A dealer in workshop equipment supplies job shops and machine builders whose plates, frames and housings are too heavy or awkward to bring to a drilling machine. Their fitters cut threads by hand or with air tools, break taps and lean on the work all day. The dealer wants a hand-guided articulated electric tapping arm, delivered on its own movable bench with a clamping table and storage below. One person should wheel it to the job, plug it in and start.

It must cut vertical and horizontal holes. The operator guides the head by hand and runs the tap in and out from the grip. Small threads come by the hundred each day, large ones a few at a time. The shop air carries oil mist and chips, at 5 to 40 °C. Electrical equipment follows IEC 60204-1, and one switch must cut all power.

| Target or limit | Value |
|---|---|
| Yearly volume | 300 |
| Works cost, complete | 3,000 US dollars at most |
| Threads in steel | M6 to M36 |
| Spindle torque | 69 N m continuous, 207 N m for the seconds of a cut |
| Supply | 220 V single phase, 10 A socket, 1.2 kW rated |
| Reach from the arm's fixing, at any height | 1,000 mm |
| Hand stroke without resetting | 450 mm |
| Tap's point above the table | 0 to 500 mm |
| Tool (holder and tap) | up to 2 kg; the head stays where it is left |
| Stability | 100 N down on the grip in any pose; unloaded, a 10° slope |
| Size with the arm folded in | 1,100 x 750 mm |
| Table top above floor | 700 to 850 mm |
| Mass | 160 kg at most |
| Table slots | 14 mm, DIN 650 |
| Tap holders | quick-change size 2, 31 mm shank |

**Design reasoning**

**1. What the largest tap asks for**

Tapping torque is about pitch² x diameter x 2,500 / 8,000. M24 needs 9 x 24 x 2,500 / 8,000 = 68 N m and M36 needs 180 N m. So by estimate threads to M24 just run continuously, and larger ones use the drive's short overload. A motor rated for 207 N m all day would be heavier on the arm and too much for a 10 A socket.

The arm must also hold this torque. Column, elbow and tap form a triangle. With the elbow at a right angle, the swing arm carries 207 / 0.666 = 311 N along its length. That force grows as the arm straightens, so large threads are cut with the elbow bent.

**2. Reach from two hinges and a parallelogram**

The arm has a swing arm with 545 mm between its axes, an elbow, 430 mm parallel links and a head. All positioning is by hand; the cost aim allows one motor, and it belongs on the spindle.

- A radial boom with a sliding head loses: its full metre sticks out even for work close to the column.
- Two parallelograms in series lose too. A first stage of 500 mm would carry about 22 kg at its end, 22 x 9.81 x 0.5 = 108 N m of extra springing, and leave no still housing for the electrics.

Reach with level links is 545 + 50 + 430 + 58 + 128 = 1,211 mm.

**3. Keeping the bench on its wheels**

The column stands at the rear left corner and leaves the table free. Stretched straight back, the arm would put the grip 1.3 m outside the rear wheels and tip the bench. A bar under the column's foot therefore runs in a sector pocket in the base, which ends the swing 5° behind the table's back edge and 135° toward the front. A dowel lets the base lie flat only one way round. The rear castors are fixed, so they never trail in under the bench; the front pair swivels and brakes.

**4. A column that grips its own arm**

About 34 kg of arm and tool hangs 0.79 m out: 263 N m. The column bushes' centres are 96 mm apart, so each carries 2.7 kN. At a friction of 0.1 they resist with 550 N, more than the 334 N of weight. Sliding the arm by hand would jam, so a Tr16x4 screw moves it up and down through 309 mm. The screw needs no brake. The price is 77 turns from end to end.

With 100 N on the grip the column takes about 395 N m, or 94 MPa in its 35 mm foot. It is hardened, chromed shafting.

**5. A head that floats**

Two gas springs, bled to 690 N each, act 46 mm from the upper pin with the links level: 2 x 690 x 0.046 / 0.43 = 148 N at the head, and compression adds some. Their feet stand 10 mm ahead of the pin and 45 mm below it, which evens out the force. The lift is estimated at 158 to 165 N, the load at 153 to 167 N, and friction holds 13 N.

That alone would let the head drift in a warm shop: at 40 °C the springs lift 29 N more than the bare head weighs. So the springs are ordered with a friction element inside, 120 N each way. A newton in a spring counts least at the foot of the stroke, 0.099 N at the head, so the hold there is 13 + 2 x 120 x 0.099 = 37 N. A brake that rubs on the rods from outside would score them and let the gas out.

A 16 mm pin between the 52 mm high links stops them at acos(68 / 86) = 37.7° either way. The stroke is 2 x 430 x sin 37.7° = 526 mm.

**6. Square, then level**

The head swivels through 325° and tilts through 90°. An index pin sits 1.5 mm off centre in a bush; 15° of turn moves it 0.39 mm at 20 mm radius, which trims the spindle by 1.1° either way against the arm's droop. Two squaring screws then back up the tilt block. A fixed pin keeps the head on, whatever is undone.

**7. Sixteen to one inside 90 mm**

A 4.6 N m, 2,500 rpm servo gives 4.6 x 16 x 0.94 = 69 N m at 156 rpm. One planetary stage of 16 to 1 with a 21-tooth sun needs a 315-tooth ring, 315 mm across at module 1. Two stages of 4 to 1 share a 63-tooth ring. At peak, each of the four output planets takes 207 / 4 / 4 / 0.0105 = 1.2 kN from its sun over 20 mm of face, so the suns and planets are case-hardened 16MnCr5. Two taper roller bearings carry the spindle.

**8. Cables that cross five joints**

Motor, encoder, button and earth leads run in one 21 mm conduit. Two buttons on the grip run the tap in and out; their cable has five cores, two of them for the emergency stop. The conduit loops over the elbow, passes under the upper link's hood and loops again to the head. An aluminium holder on the motor cover takes its pull. The swivel stop keeps the conduit from being wound up. A cast wall parts the greased lead screw from the electrics, and filters cover both of the swing arm's air openings.

**9. Making 300 a year**

- **Sand castings:** swing arm in A356, table and base in iron. A die for a 640 mm housing would not pay at this volume. Draft is 1° on the arm.
- **Milled or turned from bar and plate:** elbow block, cheeks, bracket, elbow post, pins, motor mount and the gearbox, whose teeth are then hobbed or broached.
- **Laser-cut and bent:** cabinet, doors, drawers and hood, with one inside bend radius of 1.5 mm; the tray stays flat.
- **Sawn extrusion:** both links, reamed for their bushes.
- **Moulded ABS:** bezel, cap, duct and grip. Their tools weigh on the cost at 300 a year and must be spread over several years.
- **Bought:** motor, drive, supply, touch panel, switches, lead screw, gas springs, bushes, bearings, castors, slides, latches and holders.

**10. Assembly and service**

1. Weld and coat the cabinet; fit castors, doors, drawers and table.
2. Build column and base, bolt them down and add the stop ring.
3. Fit bushes, guide key, post and electrics to the swing arm; lower it over the column.
4. Add the top bracket, thrust bearing and handwheel.
5. Build links and wrist on the bench and set them on the elbow post.
6. Build gearbox, motor and covers on the motor mount; fit the head.
7. With the stop pin out, raise the links past their stop and slip on the springs. Press down, fit the pin and bleed the springs until the head takes the same push up as down.
8. Pull the cables, test the earth, square the spindle and tap a trial thread.

Filter mats change from outside. The tray comes down 130 mm with its plugs in. The springs can be refilled at their valves.

**11. Check against the brief**

- **Volume:** met; castings, milling and sheet suit 300, and the moulds are spread over several years.
- **Cost:** not costed. One motor, hand-moved axes, sand castings and bought units serve it, but pieces and assembly must be priced against the 3,000 US dollars before release.
- **Threads:** M6 to M24 met by calculation, as M24 asks 68 of the 207 N m there for a cut. Larger ones run in the overload; M36 has 207 N m against the 180 it needs, so it wants a sharp tap and is to be tested. Small threads by the hundred load the motor lightly, 11 N m for M12; the wear they bring needs an endurance run.
- **Torque:** not shown yet. The sums give just 69 and 207 N m, with an estimated efficiency of 94 %. Both must be measured at the spindle, with the motor warm under its cover; if they fall short, it needs a stronger motor.
- **Supply:** the rated 1.2 kW is 5.5 A at 220 V, but losses and the drive's power factor come on top. Whether 9 A carries full speed at 69 N m has to be worked out and measured; if not, the speed must come down. At peak torque the drive must slow to about 50 rpm or less to hold its input to 9 A, which is to be tested.
- **Reach:** met, 1,211 mm level and 1,121 mm at both ends of the stroke.
- **Hand stroke:** met, 526 mm.
- **Tap's point:** met, from below the table's level to 599 mm above it with an M27 tap.
- **Vertical and horizontal holes:** met for position, missed for the largest threads beside the bench. With the spindle level and across the links, its whole torque turns the head about the tilt pivot, so large threads there are to be tested. In work beside the bench, 207 N m also exceeds the 157 N m of righting moment to the rear and would tip it. In upright holes there, the swing arm's 311 N acts at the tap's height, which makes 311 N m at 1 m above the floor and may tip it too.
- **Floating head:** met by calculation; the springs' hold is to be tested, new and worn. Springs set at 20 °C lift 165 x 313 / 293 = 176 N at 40 °C, 23 above the lightest load and 29 above the bare head. At 5 °C they lift as little as 158 x 278 / 293 = 150 N, 17 below the heaviest load. The hold of 37 N is more than each of these. It grows to 13 + 2 x 120 x 0.113 = 40 N at the top of the stroke, so at 40 °C the hand pushes the lightest tool down with up to 40 + 23 = 63 N, and small taps are to be tried against it.
- **100 N on the grip:** to be tested. To the rear, an estimated 157 N m of righting moment stands against 80 from the grip and 14 from the tool, 1.7 times; the least estimate, to the left, is 1.5.
- **10° slope:** missed; about 8° in the worst pose. The bench is wheeled with the arm folded over the table. The castors must move outward, the rear pair first; how far has to be worked out for the slope and for large threads beside the bench, level and upright, within the folded size and the 5 kg left.
- **Folded size:** met with the castors where they are now, about 670 mm deep with the castors' brake pedals forward, and at most 990 mm long with them outward.
- **Table height:** met, 775 mm.
- **Mass:** to be weighed; about 155 kg by estimate, with little to spare, and the castors' new mounts come on top. Whether one person can wheel it is to be tried on a shop floor.
- **Slots and holders:** met, 14 mm slots with a 23 x 9 mm foot, and a quick-change chuck for 31 mm shanks.
- **Power switch:** met; the paddle cuts both poles. It sits on the swing arm, over a metre from the grip at full reach, too far for the hand that guides the tap. So a latching emergency stop sits on top of the grip, and its two contacts work the drive's safe torque off; such a drive is dearer. IEC 60204-1 is to be tested.
- **Mist and chips, 5 to 40 °C:** to be tested. The column's bushes have no wipers; these must be added at both ends of the swing arm's bore.

To the buyer: the model that follows doesn't have the castors' new places yet, and they hold up its release.

design.py (build123d, millimetres) builds the pieces and their assembly, and ends with product, the parts list, where each made piece names the folder of its shop programs. Part 1 of 5:

FILE: design.py
"""Electric tapping arm, M6 to M36, on its T-slot bench."""

import functools
import math
from typing import NamedTuple

from build123d import *


EAST, WEST, NORTH, SOUTH, UP, DOWN = (1, 0, 0), (-1, 0, 0), (0, 1, 0), (0, -1, 0), (0, 0, 1), (0, 0, -1)
SIDES = (-1, 1)
PITCH = {3: 0.5, 4: 0.7, 5: 0.8, 6: 1, 8: 1.25, 10: 1.5, 12: 1.75}  # ISO 261, coarse
CLEAR = {3: 3.4, 4: 4.5, 5: 5.5, 6: 6.6, 8: 9, 10: 11}  # ISO 273, medium
LEAD_IN = 0.5  # chamfer at the mouth of each seat and on each shaft end
PLAY = 0.04  # comes off a shaft that runs or slips in its bore
TIGHT = 0.03  # goes on a shaft that is pressed in, or comes off the seat of a bought pin
POINT_ANGLE = 140  # of the drills
DRAFT, SHELL = 1, 3  # of the mouldings


class Holes(NamedTuple):
    """Like holes: their mouths, the way these face, size and depth. kind: drill, tap or fit (reamed or bored); head: a counterbore's diameter and depth; lead: the chamfer at a fit's mouth."""

    at: list
    way: tuple
    d: float
    depth: float
    kind: str = "drill"
    blind: bool = False
    head: tuple = ()
    fine: float = 0
    lead: float = LEAD_IN

    @property
    def pitch(self):
        return self.fine or PITCH[self.d]

    @property
    def core(self):
        return round(self.d - self.pitch + 0.001, 1) if self.kind == "tap" else self.d

    @property
    def drilled(self):
        return self.depth + (3 * self.pitch if self.kind == "tap" and self.blind else 0)


def polar(r, angle, z=0):
    return (r * math.cos(math.radians(angle)), r * math.sin(math.radians(angle)), z)


def circle_of(count, diameter, z=0, first=0):
    return [polar(diameter / 2, first + 360 * k / count, z) for k in range(count)]


def grid(dx, dy, z=0, x=0, y=0):
    return [(x + i * dx / 2, y + j * dy / 2, z) for i in SIDES for j in SIDES]


# Bench
TABLE_L, TABLE_W, TABLE_T = 900, 600, 55
TABLE_DECK, TABLE_RIM, TABLE_LEDGE, TABLE_RIB, TABLE_FILLET = 9, 8, 13, 8, 3  # ribbed underside
TABLE_RIBS_X = (-300, -100, 100, 300)
TABLE_BEAM_W, TABLE_BEAM_T, TABLE_PAD_T, TABLE_BOSS = 38, 31, 18, 42  # under the slots, the column and the corner screws
SLOTS_Y = (-150, 0, 150)
SLOT_W, SLOT_HEAD_W, SLOT_HEAD_H, SLOT_DEPTH = 14, 23, 9, 23  # DIN 650, size 14
TABLE_SCREWS = (850, 550)
COLUMN_X, COLUMN_Y, BASE_PCD = -375, 230, 100
BASE_DOWEL_D, BASE_DOWEL_L, BASE_DOWEL_IN, BASE_DOWEL_ANGLE = 8, 24, 11, 180  # the base lies flat only one way round, and only at the left corner, where its stops keep the bench upright
CASTOR_H, CASTOR_WHEEL, CASTOR_TREAD, CASTOR_TRAIL, CASTOR_PLATE_T = 100, 75, 25, 30, 2.5
CASTOR_PLATE, CASTOR_HOLES, CASTORS = (77, 67), (61.5, 51.5), (810, 510)
CABINET_H, WALL_T, BEND_R, SIDE_FLANGE, FLOOR_FLANGE = 620, 1.5, 1.5, 40, 20
INSIDE_L, INSIDE_W = TABLE_L - 2 * WALL_T, TABLE_W - 2 * WALL_T
TOP = CASTOR_H + CABINET_H + TABLE_T
PAD_SIZE, PAD_T = 80, 8
MULLION, OPENING_W, PANEL_GAP, PANEL_T = 38, 391, 2, 1
OPENING_X = (MULLION + OPENING_W) / 2
DOOR_Z, DOOR_OPENING, DOOR_DEPTH, DOOR_LIFT, HINGE_IN = 212, 368, 18, 1.6, 9  # heights from the cabinet's underside
DOOR_W, DOOR_H = OPENING_W - 2 * PANEL_GAP, DOOR_OPENING - 2 * DOOR_LIFT
HINGE_X, HINGE_PIN = DOOR_W / 2 - HINGE_IN, 6
LATCH_IN, LATCH_CUT, LATCH_PLATE, LATCH_PIVOT = 50, (22, 86), (28, 95), 25
RAIL_T, RAIL_STOP, RAIL_STOP_L = 2, 14, 740
DRAWER_Z, DRAWER_OPENING, DRAWER_LIP = 508, 124, 12
DRAWER_L, DRAWER_H, DRAWER_TRAVEL = 470, 96, 330
PULL_CUT, PULL_PLATE, PULL_UP = (100, 34), (108, 43), 14
SLIDE_L, SLIDE_H, SLIDE_T, SLIDE_WEB, SLIDE_SETBACK = 450, 35, 12.7, 1.2, 14
SLIDE_SCREWS, DRAWER_SCREWS = (37, 400), (65, 370)  # back from the slide's front end
DRAWER_W, BEARER_H = OPENING_W - 2 * SLIDE_T, 38

# Column and lift; heights from the table top
BASE_D, BASE_T, BASE_H, BASE_FOOT_D, BASE_NECK_D, BASE_FILLET = 120, 16, 97, 70, 57, 5
COLUMN_D, COLUMN_H, COLUMN_FOOT_D, COLUMN_LIFT = 40, 555, 35, 0.5  # the foot turns in the base, clear of the table
BASE_SEAT, BASE_BUSH_FLANGE = 39, 47
BASE_WASHER_D, BASE_WASHER_T = 45, 2.5  # DIN 988; it carries the column's shoulder out over the bend of the upper bush, onto the flat of its flange
SWING_RANGE = (-135, 5)  # from the table's back edge; further round, the arm would tip the bench
LUG_BAR_X, LUG_BAR_W, LUG_BAR_T, SECTOR_R = (-17, 36), 16, 6, 42  # the swing stop and its pocket under the base
GUIDE_KEY, GUIDE_KEY_Y, GUIDE_KEY_Z = 10, 15.6, (24, 96)  # the arm turns the column by this key, which its two bushes shut in, at the back
RING_D, RING_H, RING_SLIT, RING_SCREW_X = 68, 20, 2, 26
BUSH_FLANGE_T, JOURNAL_D, JOURNAL_SEAT, COLUMN_SEAT = 2, 30, 34, 44  # on its flange's side, the seat of each wrapped bush is chamfered by the bush's wall, which clears the bend
BRACKET_Z, BRACKET_T, BRACKET_D, BRACKET_END_D, BRACKET_WAIST = COLUMN_H + BUSH_FLANGE_T, 20, 58, 42, 34
END_PLAY = 0.2
WASHER_D, WASHER_T = 40, 3
SCREW_X, SCREW_D, SCREW_PITCH, SCREW_ROOT, SCREW_TURNS, SCREW_TIP = 55, 16, 4, 11.5, 96, 12  # Tr16x4
SCREW_JOURNAL, THRUST_D, THRUST_H, THRUST_SINK = 10, 24, 9, 7  # bearing 51100
NUT_D, NUT_L, NUT_FLANGE, NUT_FLANGE_T, NUT_PCD = 24, 32, 46, 8, 35
WHEEL_D, WHEEL_H, WHEEL_HUB_H, CRANK_R, CRANK_L, CRANK_ANGLE = 98, 39, 22, 39, 50, -48
WHEEL_Z = BRACKET_Z + BRACKET_T - THRUST_SINK + THRUST_H

# Swing arm; heights from its underside
ARM_Z, ARM_L, SWING_POSE = 174, 545, -3
ARM_PLAN = [(28, 62, 12), (95, 74, 120), (335, 74, 200), (503, 53, 12)]  # along, half width, corner radius
ARM_TOP, ARM_LOW, ARM_SLOPE, ARM_EDGE, ARM_FOOT, ARM_DRAFT = 149, 121, (320, 378), 9, 8, 1
ARM_WALL, ARM_RIM_T, ARM_DECK, ARM_FILLET = 6, 8, 14, 2.5
ARM_OPENING, SCREW_OPENING = [(84, 53, 8), (105, 56, 40), (335, 56, 40), (483, 34, 8)], [(42, 40, 8), (78, 40, 8)]
PARTITION_X, OPENING_STOCK = (SCREW_OPENING[-1][0], ARM_OPENING[0][0]), 2  # a wall keeps the greased lead screw from the electrics
BOSS_R, BOSS_TOP, BOSS_EDGE, SCOOP_R = 52, 120, 6, 34
ELBOW_BOSS_R, ELBOW_BOSS_Z, ELBOW_BOSS_TOP, ELBOW_BOSS_EDGE = 43, 22, 128, 4
PARTING_Z = ELBOW_BOSS_Z
SCREEN_X, RECESS_W, RECESS_Z, RECESS_Y, RECESS_R = 193, 186, 49, -43, 6
BEZEL_W, BEZEL_Z, BEZEL_TOP, BEZEL_Y, BEZEL_SIDE, BEZEL_SILL = 194, 45, 150, -77, 11, 13
LID_T, LID_PIVOT_Y, LID_PIVOT_Z, LID_PIN, LID_GAP, LID_OPEN = 2, -57, 141, 3, 0.5, 101
LID_W = BEZEL_W - 2 * BEZEL_SIDE - 2 * LID_GAP
LID_WASHER_D, LID_WASHER_T, LID_EAR_IN, LID_LIP = 10, 2.4, 1.3, (20, 6)  # rubber washers at the ears keep the lid where it is left
PANEL_Z, PANEL_FACE, PANEL_BODY, PANEL_SCREWS = 95, (126, 72, 3), (104, 60, 26), (116, 62)  # 4.3 inch touch panel
SWITCH_X, SWITCH_Y, SWITCH_PLATE, SWITCH_CUT, SWITCH_SCREWS = 139, 20, (76, 54, 4), (40, 28), (64, 42)
PLUG_X, PLUG_HOLE, PLUG_D = 428, 30, 37
GLAND_X, GLAND_THREAD, GLAND_PITCH, GLAND_PAD, GLAND_PAD_T, GLAND_H, CONDUIT_D = 346, 25, 1.5, 42, 2, 30, 21
GLAND_TILT = math.degrees(math.atan2(ARM_TOP - ARM_LOW, ARM_SLOPE[1] - ARM_SLOPE[0]))
GLAND_SEAT = Pos(GLAND_X, 0, ARM_TOP - (GLAND_X - ARM_SLOPE[0]) * math.tan(math.radians(GLAND_TILT))) * Rot(0, GLAND_TILT, 0) * Pos(0, 0, GLAND_PAD_T)
INLET_X, INLET_Y, INLET_Z, INLET_PAD, INLET_CUT, INLET_SCREWS = 296, 70.5, 107, (58, 42), (27.5, 32), 40  # IEC 60320 C14
VENTS_X, VENT_Z, VENT_L, VENT_W = range(120, 241, 20), 75, 60, 6  # in the rear wall
INTAKE_AT, INTAKE_SLOTS, INTAKE_PITCH, INTAKE_L, INTAKE_W = (338, 22), 8, 9, 44, 4  # in the tray
OUTLET_AT, OUTLET_Y = ((VENTS_X[0] + VENTS_X[-1]) / 2, VENT_Z), 71
OUTLET_SIZE, INTAKE_SIZE, AIR_FILTER_T, AIR_FILTER_RIM = (150, 72), (90, 54), 8, (10, 4)  # filters over both, outside, so that their mats are changed with the arm shut
TRAY_T, TRAY_INSET, TRAY_START, TRAY_SCREWS = 2, 9, 40, [(75, 56.5), (205, 61), (335, 60.5), (465, 43.5)]
DRIVE_AT, DRIVE_SIZE, DRIVE_SCREWS = (180, 26), (170, 56, 110), (130, 36)
SUPPLY_AT, SUPPLY_SIZE, SUPPLY_SCREWS = (140, -29), (78, 51, 28), 55
RESISTOR_AT, RESISTOR_SIZE, RESISTOR_SCREWS = (240, -37), (80, 28, 14), 60
FILTER_AT, FILTER_SIZE, FILTER_SCREWS = (340, -28), (50, 38, 28), 36
STRIP_W, STRIP_STEP = 8, 0.6  # the units' terminal strips, and the share of their height that is under them
BOARD_AT, BOARD_SIZE, BOARD_SCREWS, STANDOFF_H = (425, 0), (72, 56, 1.6), (62, 46), 8
CLINCH_HOLE, CLINCH_SHANK, CLINCH_NUT = 4.2, 0.9, (6.3, 1.5)  # self-clinching M3 standoffs and nuts
BOARD_PLUGS = {"supply": (-20, -14), "buttons": (-20, 14), "panel": (20, -14), "drive": (19, 12)}
EARTH_AT, LOCK_WASHER_T = (285, 40), 0.5
EARTH_PAD_AT, EARTH_PAD, EARTH_PITCH = (300, 8), (14, 42, 6), 13  # under the arm's roof

# Elbow and parallelogram; the block's origin is on the post's axis, at its underside
POST_D, POST_H, POST_FOOT_D, POST_FOOT_L = 44, 53, 36, 70
BLOCK_Z = ARM_Z + ELBOW_BOSS_TOP + POST_H + BUSH_FLANGE_T
BLOCK_BACK, BLOCK_FRONT, BLOCK_H, FORK_X, ELBOW_POSE = 24, 67, 112, 21, -67
ELBOW_FOLD = (-145, 150)  # from the stretched arm; the head stays clear of the lift
FOLD_Z, FOLD_SCREW, FOLD_SCREW_L, FOLD_DOG, FOLD_TIP = 78, 12, 30, (8.5, 6), 11  # the dog screw that stops it
FOLD_W, FOLD_FLOOR, FOLD_FLATS = 10, 8.5, 5  # its groove in the post
CAP_D, CAP_T, CAP_NECK_D, CAP_NECK = 40, 6, 34, 4
GAP, CHEEK_T = 60, 12
FORK_W = GAP + 2 * CHEEK_T
PIN_D, PIN_X, PIN_Z, PIN_SPAN, PIN_SEAT, PIN_FLANGE_T = 12, 50, 13, 86, 14, 1
PIN_SINK, PIN_PROUD, PIN_SCREW_HOLE, ENTRY = 7, 0.2, 8.4, 1  # a pin bottoms in the far cheek and stands proud of the near one; lead-in of the forks
LINK_L, LINK_H, LINK_END, LINK_BEVEL, LINK_NOSE = 430, 52, 15, 8, 19
LINK_W, LINK_WALL, LINK_FLOOR = 58.5, 5, 3
LINK_SEATS, LINK_SPOT_D = GAP - 2 * PIN_FLANGE_T - END_PLAY / 2, 21  # across the spot faces for the bushes
STOP_D = 16
RISE = math.degrees(math.acos((LINK_H + STOP_D) / PIN_SPAN))  # the links lie on the stop pin
SPRING_BAR_D, SPRING_BAR_L, SPRING_COLLAR = 14, 94, (20, 3)
SPRING_L, SPRING_STROKE, SPRING_TUBE, SPRING_TUBE_L, SPRING_ROD, SPRING_EYE, SPRING_EYE_T, SPRING_END = 300, 100, 18, 150, 8, 16, 10, 26
SPRING_SHOULDER, STUD_FLATS, STUD_THREAD_L, STUD_RELIEF = 12, 13, 11, (6.2, 2)
SPRING_LEAD, SPRING_DROP = 10, 45  # the springs' feet stand ahead of the upper pin, which evens out their rising force, and below it
FOOT_ON_LINK = Vector(SPRING_LEAD, -SPRING_DROP).rotate(Axis.Z, -RISE)
SPRING_RESERVE = 3  # of stroke, left with the links on the stop pin, so that a spring never tops out
SPRING_FITTED = SPRING_L - SPRING_RESERVE
SPRING_X = FOOT_ON_LINK.X + math.sqrt(SPRING_FITTED ** 2 - FOOT_ON_LINK.Y ** 2)
HOOD_X, HOOD_SLANT, HOOD_W, HOOD_H, HOOD_BRIM, HOOD_T, HOOD_SCREWS = (55, 420), 26, 57, 28, 12, 1, ((63, 412), 21.5)

# Wrist; the cheeks' origin is on the lower link pin, the tilt block's on its pivot
CHEEK_X, CHEEK_Z, CHEEK_R, CHEEK_NOSE_R = (-13, 83), (-11, 104), 8, 35
PIVOT_X, PIVOT_Z, PIVOT_D, PIVOT_HEAD, PIVOT_HEAD_T = 58, 15, 20, 25, 4
CLAMP_R, CLAMP_ANGLE, TILT_RANGE, CLAMP_SCREW = 26, 217, 90, 8
HANDLE_X, HANDLE_Z, HANDLE_L = 64, 84, 130
BAR_X, BAR_Z, BAR_T, BAR_SCREWS_X = (30, 83), 61, 20, (37, 61)
BAR_DOWELS_X, BAR_DOWEL_D, BAR_DOWEL_L = (49, 78), 5, 12
ADJUST_X, ADJUST_Y, ADJUST_L = 73, 19, 65
INDEX_THREAD, INDEX_PITCH, INDEX_PIN, INDEX_TRAVEL, INDEX_DEPTH = 16, 1.5, 8, 6, 4
ECCENTRIC_D, ECCENTRIC_THROW, ECCENTRIC_FLANGE, ECCENTRIC_T = 24, 1.5, 30, 4  # the plunger sits off centre in this bush
ECCENTRIC_TURN, ECCENTRIC_LOCK_R, ECCENTRIC_TAB_W = 15, 20, 13  # turned so far either way, it sets the spindle 1.1 degrees nose up or down
TILT_H, TILT_L, TILT_W, TILT_SLIT, PINCH_X, PINCH_Z = 44, 46, GAP - 0.1, 2, 36, 17
STUB_D, STUB_L, NECK, NECK_R, NECK_W = 24, 30, 17, 4.5, 8
KEEPER_X, KEEPER_D, KEEPER_L, KEEPER_DOG, KEEPER_FREE = 32, 10, 16, (7, 5), 540  # backed off by this angle it clears the neck's corners
RETAINER_AT, RETAINER_D, RETAINER_L = (30.6, -12.4), 4, 40  # a fixed pin in the neck keeps the head on, whatever is undone
SWIVEL_RANGE, SWIVEL_PIN_R, SWIVEL_PIN_D, SWIVEL_PIN_L, SWIVEL_PIN_OUT, SWIVEL_GROOVE = (-185, 140), 18, 4, 10, 3, (5, 3.5)
SPINDLE_X, HEAD_DROP, TAIL_W = 128, 18, 56
TAIL_SCREWS = (40, (12, 33))  # across; heights on the motor mount
TAIL_DOWEL_D, TAIL_DOWEL_L, TAIL_DOWEL_Z = 6, 16, sum(TAIL_SCREWS[1]) / 2  # two dowels between the screws square the head on the stub and take the tap's reaction

# Head; heights from the top of the ring gear's outside
MOUNT_D, MOUNT_CONE_H, MOUNT_RIM_Z, MOUNT_H, MOUNT_FLAT, MOUNT_FLAT_Z = 118, 12, 30, 65, 50, 43
MOUNT_ROOM_D, MOUNT_NECK_D, MOUNT_LEDGE = 64, 36, 6
HEAD_EARTH_AT, LUG_T = (-45, -25), 0.8
WIRE_SLOT_Y, WIRE_SLOT_W, WIRE_SLOT_Z, WIRE_SLOT_X = 8, 8, 22, 44
MOTOR_FRAME, MOTOR_PILOT, MOTOR_PCD, MOTOR_SHAFT, MOTOR_SHAFT_L, MOTOR_FLANGE_T, MOTOR_L, ENCODER_L = 80, 70, 90, 19, 35, 8, 124, 21  # 80 mm servo frame
COVER_T, COVER_TOP, COVER_SCREW_Z, DOME_H, DOME_R, DOME_LIP = 3, 185, 56, 31, 14, 6
LOUVRES, LOUVRE_Z, LOUVRE_PITCH, LOUVRE_L, LOUVRE_W = 10, 72, 6, 24, 3
DUCT_W, DUCT_X, DUCT_Z, DUCT_BORE, DUCT_SCREWS, DUCT_SLOT, DUCT_VENTS_Z = 40, -89, (44, 185), 22, (30, (92, 134)), (100, 145), (127, 143)
FITTING_D, FITTING_FLANGE, FITTING_THREAD, FITTING_THREAD_L, FITTING_FLOOR = 24, (27, 4), 20, 15, 3  # the conduit's fitting passes through the duct's top
ANCHOR_W, ANCHOR_Z, ANCHOR_WALL, ANCHOR_LEDGE, ANCHOR_SCREWS = 32, (153, 168), 2.5, (6.5, 3.5), (26, (157, 164))  # and screws right through a holder on the motor cover
GRIP_X, GRIP_SIZE, GRIP_Z, GRIP_BAR_H, GRIP_FOOT, GRIP_SCREWS = 109, (35, 29), (13, 180), 30, 14, (42, 28)
GRIP_SLEEVE_D, GRIP_SLEEVE_FLANGE, GRIP_PLUG_X = 8, (12, 1), (66, 94)
BUTTONS_Z, BUTTON_HOLE, FINGERS_Z = (114, 137), 12, (55, 76, 96)
EMERGENCY_X, EMERGENCY_THREAD, EMERGENCY_DEPTH, EMERGENCY_SEAT, EMERGENCY_NUT, KNOB_D, KNOB_TRAVEL = 110, 16, 28, (22, 0.5), (19, 3), 29, 3.5  # emergency stop on top of the grip
GEARBOX_D, RING_L, NOSE_L, GEARBOX_PCD, GEARBOX_SCREWS = 90, 49, 24, 78, 8
DOWEL_D, DOWEL_L, DOWEL_PCD, DOWEL_ANGLE, SPINDLE_POSE = 5, 16, 80, 67.5, -45  # two dowels take the ring gear's torque
MODULE, SUN_TEETH, PLANET_TEETH, BACKLASH = 1, 21, 21, 0.08  # two stages of 4 to 1
PLANETS, GEAR_W, OUTPUT_PLANETS, OUTPUT_W = 3, 10, 4, 20
RING_TEETH = SUN_TEETH + 2 * PLANET_TEETH
ORBIT, STAGE_RATIO = MODULE * (SUN_TEETH + PLANET_TEETH) / 2, 1 + RING_TEETH / SUN_TEETH
STAGE_Z, SHIM_T, CARRIER_D, CARRIER_T, PLANET_PIN, NEEDLE_D, NEEDLE_L, PILOT_D, PILOT_IN = (5, -27.5), 0.5, 58, 6, 8, 12, 10, 6, 12
FLANGE_T, CAGE_T, WINDOW_W, WINDOW_R, PIN_GRIP = 7, 5, 28, 3.5, 0.01  # the spindle's cage holds the output planets' pins at both ends
RING_SPIGOT_D, RING_SPIGOT, NOSE_SPIGOT_D, NOSE_SPIGOT = 70, 15.3, 68, 13
PLATE_T, PLATE_BORE, PLATE_EAR_W, PLATE_EAR_R, PLATE_EAR_ANGLE, PLATE_PLAY = 1, 26, 6, 38, 112.5, 0.05  # the thrust plate over the first planets
HUB_D, HUB_Z, HUB_SCREWS_Z, MOTOR_KEY_Z = 34, (27, 60), (38, 52), (32, 57)
BEARING_D, BEARING_OD, BEARING_W, CUP_W, CUPS_Z, PRELOAD = 25, 47, 15, 11.5, (-51, -53), 0.02  # two 32005 back to back
SEAL_D, SEAL_W, SPINDLE_D, SPINDLE_END, KEY, KEY_DEPTH, KEY_Z = 35, 4.5, 22, -111, 6, 3.5, (-109.5, -69.5)  # keys to DIN 6885
CHUCK_D, CHUCK_STEP_Z, CHUCK_BODY_D, CHUCK_FOOT_D, CHUCK_FOOT_Z, CHUCK_END, CHUCK_SCREW_Z, CHUCK_FLOOR = 36, -109, 40, 43, -142, -167, -89, -112
SLEEVE_D, SLEEVE_Z, SLEEVE_LAND_Z, SLEEVE_LIFT, SLEEVE_GROOVES_Z = 48, (-165, -114), -136, 7, (-161, -155, -149, -143, -137)
CLIP_Z, CLIP_T, CLIP_GROOVE_D, CLIP_D = -116, 1.5, 38.5, 43.1  # spread over the body it is 44.5 across, and passes into the sleeve
SEAT_D, SEAT_T, COIL_WIRE, COIL_D, COIL_FREE = 45.2, 1.5, 1.5, 43.2, 35
SHANK_D, SHANK_L, LUG_W, LUG_H, BALL_D, BALL_Z, BALL_R = 31, 35, 12, 5, 6, -138.5, 17  # quick-change holder, size 2
HOLDER_D, HOLDER_L, CLUTCH_D, TAP_IN = 42, 34, 50, 51
TAP_D, TAP_PITCH, TAP_SHANK, TAP_SQUARE, TAP_L, TAP_THREAD_L = 27, 3, 20, 16, 135, 48  # M27, ISO 529
TAP_SHANKS = {6: (6, 4.9), 8: (8, 6.2), 10: (10, 8), 12: (9, 7), 14: (11, 9), 16: (12, 9), 20: (16, 12), 24: (18, 14.5)}  # shank and square

# Tool kit on the table
CASE_AT, CASE_SIZE, CASE_PITCH = (-281, -160), (250, 152, 40), (59, 76)
CARTON_SIZE = (58, 76, 48)
MANUAL_AT, MANUAL_SIZE, MAT_AT, MAT_SIZE = (12, -125), (140, 210, 3), (252, -112), (215, 300, 1)
SPARE_SCREWS = [(203, -135, -15), (222, -140, 0), (220, -75, 10), (244, -110, -5)]  # place and turn


def outline(points, plane=Plane.XY):
    """A polygon; a point's third number is its corner radius."""
    with BuildSketch(plane) as sketch:
        with BuildLine():
            Polyline(*[p[:2] for p in points], close=True)
        make_face()
        for u, v, r in (p for p in points if len(p) > 2):
            fillet(sketch.vertices().sort_by_distance((u, v, 0))[0], r)
    return sketch.sketch


def turned(points):
    """A body of revolution about z through (diameter, z); a third number is a chamfer there, or if negative a radius."""
    with BuildPart() as body:
        with BuildSketch(Plane.XZ) as sketch:
            with BuildLine():
                Polyline(*[(p[0] / 2, p[1]) for p in points], close=True)
            make_face()
            for d, z, size in (p for p in points if len(p) > 2):
                (chamfer if size > 0 else fillet)(sketch.vertices().sort_by_distance((d / 2, z, 0))[0], abs(size))
        revolve(axis=Axis.Z)
    return body.part


def tube(outside, bore, z0, z1):
    return turned([(bore, z0), (outside, z0), (outside, z1), (bore, z1)])


def block(x, y, z, r=0, along=Axis.Z):
    """A box between the limits x, y and z, its edges along one axis rounded."""
    with BuildPart() as box:
        with Locations((sum(x) / 2, sum(y) / 2, sum(z) / 2)):
            Box(*(abs(b - a) for a, b in (x, y, z)))
        if r:
            fillet(box.edges().filter_by(along), r)
    return box.part


def span(size, middle=0):
    return (middle - size / 2, middle + size / 2)


def facing(point, way):
    return Plane(origin=tuple(point), z_dir=tuple(way)).location


def mouths(holes, rise=0):
    """The places of the screws in these holes."""
    return [facing(p, holes.way) * Pos(0, 0, rise - (holes.head[1] if holes.head else 0)) for p in holes.at]


def bores(*groups):
    """The room that these holes take."""
    solids = []
    for h in groups:
        sunk = h.head[1] if h.head else 0
        points = [(0, 0), (h.head[0], 0), (h.head[0], -sunk), (h.d, -sunk)] if h.head else [(0, 0), (h.d, 0)]
        if h.kind == "fit":
            points[-1:] = [(h.d + 2 * h.lead, -sunk), (h.d, -sunk - h.lead)]
        points.append((h.d, -h.depth))
        if h.kind == "tap" and h.blind:
            points += [(h.core, -h.depth), (h.core, -h.drilled)]
        points.append((0, -h.drilled - (h.blind and h.kind != "fit") * h.core / 2 / math.tan(math.radians(POINT_ANGLE / 2))))
        hole = turned(points)
        solids += [facing(p, h.way) * hole for p in h.at]
    return solids


def bush_mouth(seat, wall):
    """The far end of a through seat, chamfered for a flanged bush with this wall."""
    return Holes([tuple(Vector(p) - Vector(seat.way) * seat.depth) for p in seat.at], tuple(-Vector(seat.way)), seat.d, 2 * wall, "fit", lead=wall)


def cored(holes):
    """Moulded holes, which widen from their mouths."""
    pin = turned([(0, 0), (holes.d, 0), (holes.d + 2 * holes.depth * math.tan(math.radians(0.6)), -holes.depth), (0, -holes.depth)])
    return [facing(p, holes.way) * pin for p in holes.at]


def folded(points, t, plane, limits, r=BEND_R):
    """Sheet of thickness t, bent square at these points of its middle line and reaching between the limits across their plane."""
    runs = [(Vector(b) - Vector(a)).normalized() for a, b in zip(points, points[1:])]
    faces = []
    for side in SIDES:
        shifts = [Vector(-run.Y, run.X) * side * t / 2 for run in runs]
        bends = [(*tuple(Vector(p) + a + b)[:2], r + t * (side * a.cross(b).Z < 0)) for p, a, b in zip(points[1:], shifts, shifts[1:])]
        faces += [tuple(Vector(points[0]) + shifts[0])[:2], *bends, tuple(Vector(points[-1]) + shifts[-1])[:2]][::side]
    with BuildPart() as sheet:
        extrude(outline(faces, plane.offset(limits[0])), amount=limits[1] - limits[0], dir=plane.z_dir)
    return sheet.part


def drafted(sketch, amount, way, taper=DRAFT, both=False):
    """A moulded wall or core; it narrows as it rises from its sketch."""
    with BuildPart() as body:
        extrude(sketch, amount=amount, dir=way, taper=taper, both=both)
    return body.part


def frame(u, v, plane, r=0):
    """A rectangle between the limits u and v on a plane."""
    return outline([(u[i], v[j], r)[:3 if r else 2] for i, j in ((0, 0), (1, 0), (1, 1), (0, 1))], plane)


def key_shape(width, limits, x0, x1):
    with BuildPart() as key:
        with BuildSketch(Plane.YZ.offset(x0)):
            with Locations((0, sum(limits) / 2)):
                SlotOverall(limits[1] - limits[0], width, rotation=90)
        extrude(amount=x1 - x0)
    return key.part


def channel(width, height, t, plane, limits, r=BEND_R):
    """A U that stands on its web, by its outside sizes."""
    x = (width - t) / 2
    return folded([(-x, height), (-x, t / 2), (x, t / 2), (x, height)], t, plane, limits, r)


def pan(length, width, height, t):
    """A tray with four flanges and open corners, lying on z = 0."""
    corner = 2 * (BEND_R + t) + 1
    with BuildPart() as tray:
        add(channel(length, height, t, Plane.XZ, span(width - corner)))
        add(channel(width, height, t, Plane.YZ, span(length - corner)))
    return tray.part


# Bench
TABLE_BOLT_HOLES = Holes(grid(*TABLE_SCREWS), UP, CLEAR[8], TABLE_T, head=(15, 11))
TABLE_MOUNT_HOLES = Holes([(s * COLUMN_X + x, COLUMN_Y + y, 0) for s in SIDES for x, y, _ in circle_of(4, BASE_PCD, first=45)], UP, 10, 22, "tap", True)
TABLE_DOWEL_HOLE = Holes([tuple(Vector(COLUMN_X, COLUMN_Y) + polar(BASE_PCD / 2, BASE_DOWEL_ANGLE))], UP, BASE_DOWEL_D + 0.5, TABLE_PAD_T)  # the right corner has none


def table_pocket(face, depth):
    with BuildPart() as pocket:
        extrude(face, amount=depth, dir=UP, taper=1.5)
        fillet(pocket.faces().sort_by(Axis.Z)[-1].edges(), TABLE_FILLET)
    return pocket.part


@functools.cache
def table_casting(stock=0):
    """stock: left on the top and under the rim."""
    deck = lambda x, y, _: TABLE_PAD_T if abs(x) > TABLE_RIBS_X[-1] and y > SLOTS_Y[-1] else TABLE_DECK  # thicker under the tapped holes
    with BuildSketch(Plane.XY.offset(-TABLE_T - 4)) as hollow:
        Rectangle(TABLE_L - 2 * TABLE_RIM, TABLE_W - 2 * TABLE_RIM)
        with Locations(*grid(*TABLE_SCREWS)):
            Rectangle(TABLE_BOSS, TABLE_BOSS, mode=Mode.SUBTRACT)
        fillet(hollow.vertices(), 10)
    with BuildSketch(Plane.XY.offset(-TABLE_BEAM_T - 1)) as cells:
        Rectangle(TABLE_L - 2 * TABLE_LEDGE, TABLE_W - 2 * TABLE_LEDGE)
        with Locations(*grid(*TABLE_SCREWS)):
            Rectangle(*[TABLE_BOSS + 2 * (TABLE_LEDGE - TABLE_RIM)] * 2, mode=Mode.SUBTRACT)
        with Locations(*[(0, y) for y in SLOTS_Y]):
            Rectangle(TABLE_L, TABLE_BEAM_W, mode=Mode.SUBTRACT)
        with Locations(*[(x, 0) for x in TABLE_RIBS_X]):
            Rectangle(TABLE_RIB, TABLE_W, mode=Mode.SUBTRACT)
        fillet(cells.vertices(), 8)
    with BuildPart() as table:
        with BuildSketch(Plane.XY.offset(stock)):
            Rectangle(TABLE_L, TABLE_W)
        extrude(amount=-TABLE_T - 2 * stock, taper=1)
        add(table_pocket(hollow.sketch, TABLE_T + 4 - TABLE_BEAM_T), mode=Mode.SUBTRACT)
        add([table_pocket(cell, TABLE_BEAM_T + 1 - deck(*cell.center())) for cell in cells.sketch.faces()], mode=Mode.SUBTRACT)
    return table.part


def make_table_top():
    with BuildPart() as table:
        add(table_casting())
        for y in SLOTS_Y:
            add(block(span(TABLE_L), span(SLOT_W, y), (-SLOT_DEPTH, 0)), mode=Mode.SUBTRACT)
            add(block(span(TABLE_L), span(SLOT_HEAD_W, y), (-SLOT_DEPTH, SLOT_HEAD_H - SLOT_DEPTH)), mode=Mode.SUBTRACT)
        add(bores(TABLE_BOLT_HOLES, TABLE_MOUNT_HOLES, TABLE_DOWEL_HOLE), mode=Mode.SUBTRACT)
    return table.part


@functools.cache
def make_cabinet_side():
    """Its outside lies on z = 0, its lower edge on x = 0."""
    x = CABINET_H - WALL_T / 2
    with BuildPart() as side:
        add(folded([(0, WALL_T / 2), (x, WALL_T / 2), (x, SIDE_FLANGE)], WALL_T, Plane.XZ, span(INSIDE_W)))
        add(bores(Holes([(CABINET_H, s * TABLE_SCREWS[1] / 2, (TABLE_L - TABLE_SCREWS[0]) / 2) for s in SIDES], EAST, CLEAR[8], WALL_T)), mode=Mode.SUBTRACT)
    return side.part


def make_cabinet_back():
    return block(span(TABLE_L), (0, CABINET_H), (0, WALL_T))


def make_cabinet_front():
    with BuildPart() as front:
        with BuildSketch():
            Rectangle(TABLE_L, CABINET_H, align=(Align.CENTER, Align.MIN))
            for z, height in ((DOOR_Z, DOOR_OPENING), (DRAWER_Z, DRAWER_OPENING)):
                with Locations(*[(s * OPENING_X, z) for s in SIDES]):
                    RectangleRounded(OPENING_W, height, 1, mode=Mode.SUBTRACT)
        extrude(amount=WALL_T)
    return front.part


# The front castors swivel and brake. The rear ones are fixed, so they never trail in under the bench, and a pull to the rear rolls it instead of tipping it
CASTOR_PLACES = [Pos(x, s * CASTORS[1] / 2, 0) * Rot(0, 0, 90 * (s > 0)) for s in SIDES for x in span(CASTORS[0])]


def make_cabinet_floor():
    with BuildPart() as floor:
        add(pan(INSIDE_L, INSIDE_W, FLOOR_FLANGE, WALL_T))
        with Locations(*CASTOR_PLACES):
            add(bores(Holes(grid(*CASTOR_HOLES), DOWN, CLEAR[8], WALL_T)), mode=Mode.SUBTRACT)
    return floor.part


PAD_HOLES = Holes(grid(*CASTOR_HOLES, PAD_T), UP, 8, PAD_T, "tap")


@functools.cache
def make_castor_pad():
    with BuildPart() as pad:
        add(block(span(PAD_SIZE), span(PAD_SIZE), (0, PAD_T), 6))
        add(bores(PAD_HOLES), mode=Mode.SUBTRACT)
    return pad.part


RAIL_HOLES = Holes([(s * (OPENING_X + HINGE_X), HINGE_IN, RAIL_T) for s in SIDES], UP, 5.2, RAIL_T)


@functools.cache
def make_door_rail():  # carries the hinge pins, and its flange stops the doors
    y = DOOR_DEPTH + RAIL_T / 2
    with BuildPart() as rail:
        add(folded([(WALL_T, RAIL_T / 2), (y, RAIL_T / 2), (y, RAIL_STOP)], RAIL_T, Plane.YZ, span(RAIL_STOP_L)))
        add(block(span(INSIDE_L), (WALL_T, DOOR_DEPTH - BEND_R - 1), (0, RAIL_T)))
        add(bores(RAIL_HOLES), mode=Mode.SUBTRACT)
    return rail.part


def make_centre_post():  # the latches' tongues close behind it
    return channel(MULLION, DOOR_DEPTH - WALL_T, WALL_T, Plane.XZ, span(DOOR_OPENING - 2 * BEND_R))


BEARER_HOLES = [Holes([(s * MULLION / 2, SLIDE_SETBACK + at - TABLE_W / 2, BEARER_H / 2) for at in SLIDE_SCREWS], (s, 0, 0), CLEAR[4], RAIL_T) for s in SIDES]


@functools.cache
def make_slide_bearer():
    with BuildPart() as bearer:
        add(channel(MULLION, BEARER_H, RAIL_T, Plane.XZ, span(INSIDE_W)))
        add(bores(*BEARER_HOLES), mode=Mode.SUBTRACT)
    return bearer.part


DRAWER_HOLES = [Holes([(s * (DRAWER_W / 2 - PANEL_T), SLIDE_SETBACK + at, DRAWER_H / 2) for at in DRAWER_SCREWS], (-s, 0, 0), CLEAR[4], PANEL_T) for s in SIDES]


@functools.cache
def make_drawer_box():
    y, corner = DRAWER_L - PANEL_T / 2, BEND_R + PANEL_T + 0.5
    with BuildPart() as box:
        add(channel(DRAWER_W, DRAWER_H, PANEL_T, Plane.XZ, (corner - DRAWER_L, -PANEL_T)))
        add(folded([(DRAWER_L / 2, PANEL_T / 2), (y, PANEL_T / 2), (y, DRAWER_H)], PANEL_T, Plane.YZ, span(DRAWER_W - 2 * corner)))
        add(bores(*DRAWER_HOLES), mode=Mode.SUBTRACT)
    return box.part


@functools.cache
def make_drawer_front():
    with BuildPart() as front:
        add(pan(DOOR_W, DRAWER_OPENING - 2 * PANEL_GAP, DRAWER_LIP, PANEL_T))
        add(block(span(PULL_CUT[0]), span(PULL_CUT[1], -PULL_UP), (0, PANEL_T), 2), mode=Mode.SUBTRACT)
    return front.part


@functools.cache
def make_door():
    """Its face lies on z = 0, with the hinge toward +x."""
    with BuildPart() as door:
        add(pan(DOOR_W, DOOR_H, DOOR_DEPTH, PANEL_T))
        add(block(span(LATCH_CUT[0], LATCH_IN - DOOR_W / 2), span(LATCH_CUT[1]), (0, PANEL_T), 10), mode=Mode.SUBTRACT)
        add(bores(*[Holes([(HINGE_X, s * DOOR_H / 2, HINGE_IN)], (0, s, 0), HINGE_PIN + 0.3, PANEL_T) for s in SIDES]), mode=Mode.SUBTRACT)
    return door.part


# Column and lift
LUG_BAR_Z = (COLUMN_LIFT, COLUMN_LIFT + LUG_BAR_T)
BASE_SEATS_Z, BASE_RECESS, SECTOR_H = (LUG_BAR_Z[1] + END_PLAY + BUSH_FLANGE_T, BASE_H - BASE_WASHER_T - BUSH_FLANGE_T), BASE_BUSH_FLANGE + 1, LUG_BAR_Z[1] + 0.5
BASE_PROFILE = [
    (BASE_RECESS, 0), (BASE_D, 0, 1), (BASE_D, BASE_T, 2), (BASE_FOOT_D, BASE_T, -BASE_FILLET), (BASE_NECK_D, BASE_H, 1),
    (BASE_RECESS, BASE_H), (BASE_RECESS, BASE_SEATS_Z[1]), (BASE_SEAT, BASE_SEATS_Z[1], BUSH_FLANGE_T), (BASE_SEAT, BASE_SEATS_Z[0], BUSH_FLANGE_T), (BASE_RECESS, BASE_SEATS_Z[0]),
]
BASE_HOLES = Holes(circle_of(4, BASE_PCD, BASE_T, 45), UP, CLEAR[10], BASE_T)
BASE_DOWEL_HOLE = Holes([polar(BASE_PCD / 2, BASE_DOWEL_ANGLE)], DOWN, BASE_DOWEL_D - PLAY / 2, BASE_DOWEL_IN + 1, "fit", True)


def base_sector():
    """The room that the swing stop sweeps; it lies flat against a wall at each end."""
    (first, last), half = SWING_RANGE, LUG_BAR_W / 2
    flare = math.degrees(math.asin(half / SECTOR_R))
    ends, roots = (polar(SECTOR_R, first - flare), polar(SECTOR_R, last + flare)), (polar(half, first - 90), polar(half, last + 90))
    with BuildSketch() as sector:
        with BuildLine():
            ThreePointArc(ends[0], polar(SECTOR_R, (first + last) / 2), ends[1])
            Polyline(ends[1], roots[1], roots[0], ends[0])
        make_face()
        fillet(sector.vertices().sort_by_distance((0, 0, 0))[2:], 4.5)
    return sector.sketch


def make_base():
    with BuildPart() as base:
        add(turned(BASE_PROFILE))
        extrude(base_sector(), amount=SECTOR_H, dir=UP, mode=Mode.SUBTRACT)
        add(bores(BASE_HOLES, BASE_DOWEL_HOLE), mode=Mode.SUBTRACT)
    return base.part


LUG_BAR_HOLE, LUG_BAR_SINK = Holes([(0, 0, LUG_BAR_Z[0])], DOWN, CLEAR[6], LUG_BAR_T), 13.6


def make_swing_stop():  # lies in a slot across the column's foot, and keeps the column in the base as well
    with BuildPart() as bar:
        add(block(LUG_BAR_X, span(LUG_BAR_W - PLAY), LUG_BAR_Z, 1))
        add(bores(LUG_BAR_HOLE), mode=Mode.SUBTRACT)
        add(turned([(0, LUG_BAR_Z[0]), (LUG_BAR_SINK, LUG_BAR_Z[0]), (0, LUG_BAR_Z[0] + LUG_BAR_SINK / 2)]), mode=Mode.SUBTRACT)
    return bar.part


COLUMN_TOP = BRACKET_Z + BRACKET_T - 0.5  # the washer clamps the bracket, which turns with the column
COLUMN_PROFILE = [(0, COLUMN_LIFT), (COLUMN_FOOT_D - PLAY, COLUMN_LIFT, 1), (COLUMN_FOOT_D - PLAY, BASE_H), (COLUMN_D, BASE_H, LEAD_IN), (COLUMN_D, COLUMN_H, 1), (JOURNAL_D - PLAY, COLUMN_H), (JOURNAL_D - PLAY, COLUMN_TOP, 1), (0, COLUMN_TOP)]
COLUMN_FOOT_HOLE = Holes([(0, 0, COLUMN_LIFT)], DOWN, 6, 19, "tap", True)
GUIDE_W, GUIDE_Y, GUIDE_Z = GUIDE_KEY + PLAY, GUIDE_KEY_Y - 0.1, (BASE_H + RING_H + GUIDE_KEY_Z[0] - GUIDE_KEY, COLUMN_H + GUIDE_KEY)
COLUMN_HOLE = Holes([(0, 0, COLUMN_TOP)], UP, 8, 18, "tap", True)


def make_column():
    with BuildPart() as column:
        add(turned(COLUMN_PROFILE))
        add(bores(COLUMN_HOLE, COLUMN_FOOT_HOLE), mode=Mode.SUBTRACT)
        add(block(span(COLUMN_D), span(LUG_BAR_W), (0, LUG_BAR_Z[1])), mode=Mode.SUBTRACT)
        add(Rot(0, 0, 90) * key_shape(GUIDE_W, GUIDE_Z, GUIDE_Y, COLUMN_D), mode=Mode.SUBTRACT)
    return column.part


RING_PROFILE = [(COLUMN_D, 0, LEAD_IN), (RING_D, 0, 1), (RING_D, RING_H, 1), (COLUMN_D, RING_H, LEAD_IN)]
RING_SEAT_X, RING_SEAT_Y = 6 - RING_SCREW_X, 10
RING_HOLES = [Holes([(-RING_SCREW_X, RING_SEAT_Y, RING_H / 2)], NORTH, CLEAR[6], RING_SEAT_Y), Holes([(-RING_SCREW_X, 0, RING_H / 2)], NORTH, 6, 25, "tap")]


def make_stop_ring():
    with BuildPart() as ring:
        add(turned(RING_PROFILE))
        add(block((-RING_D, 0), span(RING_SLIT), (0, RING_H)), mode=Mode.SUBTRACT)  # slit and clamp screw
        add(block((-RING_D, RING_SEAT_X), (RING_SEAT_Y, RING_D), (0, RING_H)), mode=Mode.SUBTRACT)
        add(bores(*RING_HOLES), mode=Mode.SUBTRACT)
    return ring.part


BRACKET_HOLES = [Holes([(0, 0, BRACKET_T)], UP, JOURNAL_SEAT, BRACKET_T, "fit"), Holes([(SCREW_X, 0, BRACKET_T)], UP, SCREW_JOURNAL + 2, BRACKET_T, "fit", head=(THRUST_D + 0.2, THRUST_SINK))]
BRACKET_MOUTHS = [bush_mouth(hole, wall) for hole, wall in zip(BRACKET_HOLES, (BUSH_FLANGE_T, PIN_FLANGE_T))]


def make_top_bracket():
    with BuildPart() as bracket:
        with BuildSketch() as plan:
            Circle(BRACKET_D / 2)
            with Locations((SCREW_X, 0)):
                Circle(BRACKET_END_D / 2)
            Rectangle(SCREW_X, BRACKET_WAIST, align=(Align.MIN, Align.CENTER))
            fillet(plan.vertices().filter_by_position(Axis.X, 1, SCREW_X), 11)
        extrude(amount=BRACKET_T)
        add(bores(*BRACKET_HOLES, *BRACKET_MOUTHS), mode=Mode.SUBTRACT)
    return bracket.part


WASHER_PROFILE = [(CLEAR[8], 0), (WASHER_D, 0), (WASHER_D, WASHER_T, 1), (CLEAR[8], WASHER_T)]


def make_column_washer():
    return turned(WASHER_PROFILE)

# Swing arm
ARM_TOP_HOLES = [
    Holes([(0, 0, BOSS_TOP)], UP, COLUMN_SEAT, BOSS_TOP, "fit", lead=BUSH_FLANGE_T),
    Holes([(ARM_L, 0, ELBOW_BOSS_TOP)], UP, POST_FOOT_D, POST_FOOT_L + 2, "fit", True),
    Holes([(SCREW_X, 0, BOSS_TOP)], UP, NUT_D + 0.5, ARM_DECK),
    Holes([(SCREW_X + x, y, BOSS_TOP) for x, y, _ in circle_of(4, NUT_PCD, first=45)], UP, 5, ARM_DECK, "tap"),
    Holes(grid(*SWITCH_SCREWS, ARM_TOP, SWITCH_X, SWITCH_Y), UP, 3, ARM_WALL, "tap"),
    Holes([(PLUG_X, 0, ARM_LOW)], UP, PLUG_HOLE, ARM_WALL),
]
ARM_MOUTH = bush_mouth(ARM_TOP_HOLES[0], BUSH_FLANGE_T)
TRAY_HOLES = Holes([(x, s * y, 0) for x, y in TRAY_SCREWS for s in SIDES], DOWN, 4, ARM_RIM_T, "tap")
POST_BOLT_HOLE = Holes([(ARM_L, 0, ELBOW_BOSS_Z)], DOWN, CLEAR[8], ELBOW_BOSS_TOP - ELBOW_BOSS_Z - POST_FOOT_L)
PANEL_HOLES = Holes([(x, RECESS_Y, z) for x, z, _ in grid(*PANEL_SCREWS, 0, SCREEN_X, PANEL_Z)], SOUTH, 3, ARM_WALL, "tap")
INLET_HOLES = Holes([(x, INLET_Y, INLET_Z) for x in span(INLET_SCREWS, INLET_X)], NORTH, 3, ARM_WALL, "tap")
OUTLET_SEAT = (span(OUTLET_SIZE[0] + 4, OUTLET_AT[0]), span(OUTLET_SIZE[1] + 2, OUTLET_AT[1]))
EARTH_PAD_Z = ARM_TOP - ARM_WALL - EARTH_PAD[2]
EARTH_PAD_HOLES = Holes([(EARTH_PAD_AT[0], EARTH_PAD_AT[1] + k * EARTH_PITCH, EARTH_PAD_Z) for k in (1, 0, -1)], DOWN, 4, 8, "tap", True)  # mains, tray and head; left bare
GUIDE_KEYWAY = (span(GUIDE_KEY - PLAY / 2), (0, GUIDE_KEY_Y + GUIDE_KEY))


def filter_screws(size, z=0, x=0, y=0):
    return grid(size[0] - AIR_FILTER_RIM[0], size[1] - AIR_FILTER_RIM[0], z, x, y)


OUTLET_HOLES = Holes([(x, OUTLET_Y, z) for x, z, _ in filter_screws(OUTLET_SIZE, 0, *OUTLET_AT)], NORTH, 3, ARM_WALL, "tap")
GLAND_HOLE = Holes([tuple(GLAND_SEAT.position)], tuple(Plane(GLAND_SEAT).z_dir), GLAND_THREAD, ARM_WALL + GLAND_PAD_T, "tap", fine=GLAND_PITCH)


def arm_plan(rows, z=0, inset=0):
    last = len(rows) - 1
    half = [(x + inset * ((k == 0) - (k == last)), y - inset, max(r - inset, 4)) for k, (x, y, r) in enumerate(rows)]
    return outline([(x, -y, r) for x, y, r in half] + half[::-1], Plane.XY.offset(z))


def arm_body(inset=0):
    """The housing between the bosses, or with an inset the room in it."""
    shift = inset * math.tan(math.radians(GLAND_TILT / 2))
    side = [(0, -1), (ARM_L, -1), (ARM_L, ARM_LOW - inset), (ARM_SLOPE[1] - shift, ARM_LOW - inset, 20 + inset), (ARM_SLOPE[0] - shift, ARM_TOP - inset, 20 - inset), (0, ARM_TOP - inset)]
    with BuildPart() as body:
        extrude(arm_plan(ARM_PLAN, PARTING_Z, inset), amount=ARM_TOP, dir=UP, taper=ARM_DRAFT)
        extrude(arm_plan(ARM_PLAN, PARTING_Z, inset), amount=PARTING_Z - (ARM_RIM_T if inset else 0), dir=DOWN, taper=ARM_DRAFT)
        extrude(outline(side, Plane.XZ), amount=ARM_TOP, both=True, mode=Mode.INTERSECT)
        roof = [edge for face in body.faces() if face.normal_at().Z > 0.5 for edge in face.edges()]
        fillet([edge for edge in roof if roof.count(edge) == 1], ARM_EDGE - inset)
        fillet(body.faces().sort_by(Axis.Z)[0].edges(), ARM_FOOT - inset)
    return body.part


def arm_boss(r, reach, z0, z1):
    """A boss round x = 0 whose flanks run on to x = reach; it is widest at the parting."""
    with BuildPart() as boss:
        with BuildSketch(Plane.XY.offset(PARTING_Z)) as plan:
            Circle(r)
            with Locations((reach / 2, 0)):
                Rectangle(abs(reach), 2 * r)
            with Locations((reach + math.copysign(r / 2, reach), 0)):
                Rectangle(r, 2 * r, mode=Mode.SUBTRACT)
        extrude(plan.sketch, amount=z1 - PARTING_Z, taper=ARM_DRAFT)
        extrude(plan.sketch, amount=z0 - PARTING_Z, taper=ARM_DRAFT)
        fillet(boss.faces().sort_by(Axis.Z)[0].edges(), BOSS_EDGE)
        fillet(boss.faces().sort_by(Axis.Z)[-1].edges(), BOSS_EDGE)
    return boss.part


def arm_elbow_boss():
    """The round boss at x = 0 for the post, blended into a neck that runs level with the housing's roof."""
    top = 2 * (ELBOW_BOSS_R - (ELBOW_BOSS_TOP - PARTING_Z) * math.tan(math.radians(ARM_DRAFT)))
    with BuildPart() as boss:
        add(drafted(frame((ARM_PLAN[-1][0] - 2 * ARM_EDGE - ARM_L, 0), span(2 * ELBOW_BOSS_R - 2), Plane.XY.offset(PARTING_Z)), ARM_LOW - PARTING_Z, UP))
        fillet(boss.faces().sort_by(Axis.Z)[-1].edges().filter_by(Axis.X), BOSS_EDGE)
        add(turned([(0, PARTING_Z), (2 * ELBOW_BOSS_R, PARTING_Z), (top, ELBOW_BOSS_TOP, -ELBOW_BOSS_EDGE), (0, ELBOW_BOSS_TOP)]))
        fillet([edge for edge in boss.edges(Select.NEW) if edge.center().Z > PARTING_Z + 1], ARM_FILLET)
    return boss.part


def arm_scoop(r, z):
    """The hollow between the two shoulders, from which the lead screw rises."""
    with BuildPart() as scoop:
        with BuildSketch(Plane.XY.offset(z)):
            SlotCenterToCenter(2 * SCREW_X, 2 * r)
        extrude(amount=ARM_TOP - z + 1, taper=-8)
        fillet(scoop.faces().sort_by(Axis.Z)[0].edges(), 4)
    return scoop.part


@functools.cache
def arm_skin():
    with BuildPart() as skin:
        add(arm_body())
        add(arm_scoop(SCOOP_R, BOSS_TOP), mode=Mode.SUBTRACT)
        add(arm_boss(BOSS_R, ARM_PLAN[0][0] + 2 * ARM_EDGE, 0, BOSS_TOP))
        add(Pos(ARM_L, 0, 0) * arm_elbow_boss())
        add(GLAND_SEAT * turned([(0, -4), (GLAND_PAD + 8, -4), (GLAND_PAD, 0), (0, 0)]))
    return skin.part


@functools.cache
def arm_room():
    with BuildPart() as room:
        add(arm_body(ARM_WALL))
        add(arm_scoop(SCOOP_R + ARM_WALL - 2, BOSS_TOP - ARM_DECK), mode=Mode.SUBTRACT)
        fillet(room.edges(Select.NEW), ARM_FILLET)
        add(block(span(RECESS_W + 2 * ARM_WALL, SCREEN_X), (-ARM_TOP, RECESS_Y + ARM_WALL), (RECESS_Z - ARM_WALL, 2 * ARM_TOP), RECESS_R + ARM_WALL, Axis.Y), mode=Mode.SUBTRACT)
        fillet(room.edges(Select.NEW), ARM_FILLET)
        add(block(PARTITION_X, span(2 * ARM_TOP), (0, ARM_TOP)), mode=Mode.SUBTRACT)
        add(drafted(frame(*[span(size + 2, middle) for size, middle in zip(EARTH_PAD, EARTH_PAD_AT)], Plane.XY.offset(EARTH_PAD_Z + EARTH_PAD[2]), 4), EARTH_PAD[2], DOWN, 5), mode=Mode.SUBTRACT)
        extrude(arm_plan(ARM_OPENING, -1, OPENING_STOCK), amount=ARM_RIM_T + 2, dir=UP)
        extrude(arm_plan(SCREW_OPENING, -1), amount=ARM_RIM_T + 2, dir=UP)
    return room.part


def make_swing_arm():
    with BuildPart() as arm:
        add(arm_skin())
        add(arm_room(), mode=Mode.SUBTRACT)
        extrude(arm_plan(ARM_OPENING), amount=ARM_RIM_T + 1, dir=UP, mode=Mode.SUBTRACT)  # milled, so that the units on the tray pass
        add(block(*GUIDE_KEYWAY, (0, BOSS_TOP)), mode=Mode.SUBTRACT)
        add(block(OUTLET_SEAT[0], (OUTLET_Y, ARM_TOP), OUTLET_SEAT[1], 4, Axis.Y), mode=Mode.SUBTRACT)
        add(block(span(RECESS_W, SCREEN_X), (-ARM_TOP, RECESS_Y), (RECESS_Z, 2 * ARM_TOP), RECESS_R, Axis.Y), mode=Mode.SUBTRACT)
        add(block(span(PANEL_BODY[0] + 1, SCREEN_X), (RECESS_Y, RECESS_Y + ARM_WALL), span(PANEL_BODY[1] + 1, PANEL_Z), 6, Axis.Y), mode=Mode.SUBTRACT)
        add(block(span(SWITCH_CUT[0], SWITCH_X), span(SWITCH_CUT[1], SWITCH_Y), (ARM_TOP - ARM_WALL, ARM_TOP), 4), mode=Mode.SUBTRACT)
        add(block(span(INLET_PAD[0], INLET_X), (INLET_Y, ARM_TOP), span(INLET_PAD[1], INLET_Z), 4, Axis.Y), mode=Mode.SUBTRACT)
        add(block(span(INLET_CUT[0], INLET_X), (INLET_Y - 2 * ARM_WALL, ARM_TOP), span(INLET_CUT[1], INLET_Z), 2, Axis.Y), mode=Mode.SUBTRACT)
        with BuildSketch(Plane.XZ.offset(2 * ARM_WALL - INLET_Y)):
            with Locations(*[(x, VENT_Z) for x in VENTS_X]):
                SlotOverall(VENT_L, VENT_W, rotation=90)
        extrude(amount=-4 * ARM_WALL, mode=Mode.SUBTRACT)
        add(bores(*ARM_TOP_HOLES, ARM_MOUTH, TRAY_HOLES, POST_BOLT_HOLE, PANEL_HOLES, INLET_HOLES, OUTLET_HOLES, EARTH_PAD_HOLES, GLAND_HOLE), mode=Mode.SUBTRACT)
    return arm.part


def along_x(at, apart, z=0):
    return [(x, at[1], z) for x in span(apart, at[0])]


DRIVE_HOLES = Holes(grid(*DRIVE_SCREWS, -TRAY_T, *DRIVE_AT) + along_x(RESISTOR_AT, RESISTOR_SCREWS, -TRAY_T) + along_x(FILTER_AT, FILTER_SCREWS, -TRAY_T), DOWN, CLEAR[4], TRAY_T)
SUPPLY_HOLES = Holes(along_x(SUPPLY_AT, SUPPLY_SCREWS, -TRAY_T), DOWN, CLEAR[3], TRAY_T)
STANDOFF_HOLES = Holes(grid(*BOARD_SCREWS, -TRAY_T, *BOARD_AT), DOWN, CLINCH_HOLE, TRAY_T)
EARTH_HOLE = Holes([(*EARTH_AT, -TRAY_T)], DOWN, CLEAR[4], TRAY_T)
INTAKE_HOLES = Holes(filter_screws(INTAKE_SIZE, -TRAY_T, *INTAKE_AT), DOWN, CLINCH_HOLE, TRAY_T)


def make_tray():  # closes the arm from below and carries the electrics
    with BuildPart() as tray:
        extrude(arm_plan([(TRAY_START - TRAY_INSET, *ARM_PLAN[0][1:]), *ARM_PLAN[1:]], -TRAY_T, TRAY_INSET), amount=TRAY_T, dir=UP)
        with BuildSketch():
            with Locations((SCREW_X, 0)):
                Circle(SCREW_D / 2 + 1)
            with Locations(INTAKE_AT), GridLocations(INTAKE_PITCH, 0, INTAKE_SLOTS, 1):
                SlotOverall(INTAKE_L, INTAKE_W, rotation=90)  # air comes in here; with the filter off, the slots keep fingers out
        extrude(amount=-TRAY_T, mode=Mode.SUBTRACT)
        add(bores(TRAY_HOLES._replace(d=CLEAR[4], way=UP, kind="drill"), DRIVE_HOLES, SUPPLY_HOLES, STANDOFF_HOLES, EARTH_HOLE, INTAKE_HOLES), mode=Mode.SUBTRACT)
    return tray.part


def make_interface_board():
    with BuildPart() as board:
        add(block(span(BOARD_SIZE[0]), span(BOARD_SIZE[1]), (0, BOARD_SIZE[2])))
        add(bores(Holes(grid(*BOARD_SCREWS), DOWN, 3.2, BOARD_SIZE[2])), mode=Mode.SUBTRACT)
    return board.part


BEZEL_INSIDE, SILL_Z = LID_W + 2 * LID_GAP, BEZEL_Z + BEZEL_SILL
LID_PIN_X = BEZEL_INSIDE / 2 + SHELL + 0.2
BEZEL_PIN_HOLES = [Holes([(s * LID_PIN_X, LID_PIVOT_Y, LID_PIVOT_Z)], (s, 0, 0), LID_PIN - 0.05, SHELL + 1) for s in SIDES]


def bezel_pocket():
    """The room in front of the touch panel, with its window and screw holes."""
    floor = Plane.XZ.offset(SHELL - RECESS_Y)
    with BuildPart() as pocket:
        add(drafted(frame(span(BEZEL_INSIDE), (SILL_Z, 2 * BEZEL_TOP), floor), RECESS_Y - BEZEL_Y, SOUTH, -DRAFT))
        add(block(span(PANEL_BODY[0] + 1), (RECESS_Y - SHELL, RECESS_Y), span(PANEL_BODY[1] + 1, PANEL_Z), 6, Axis.Y))
        add(bores(Holes([(x - SCREEN_X, y, z) for x, y, z in PANEL_HOLES.at], NORTH, CLEAR[3], SHELL)))
    return pocket.part
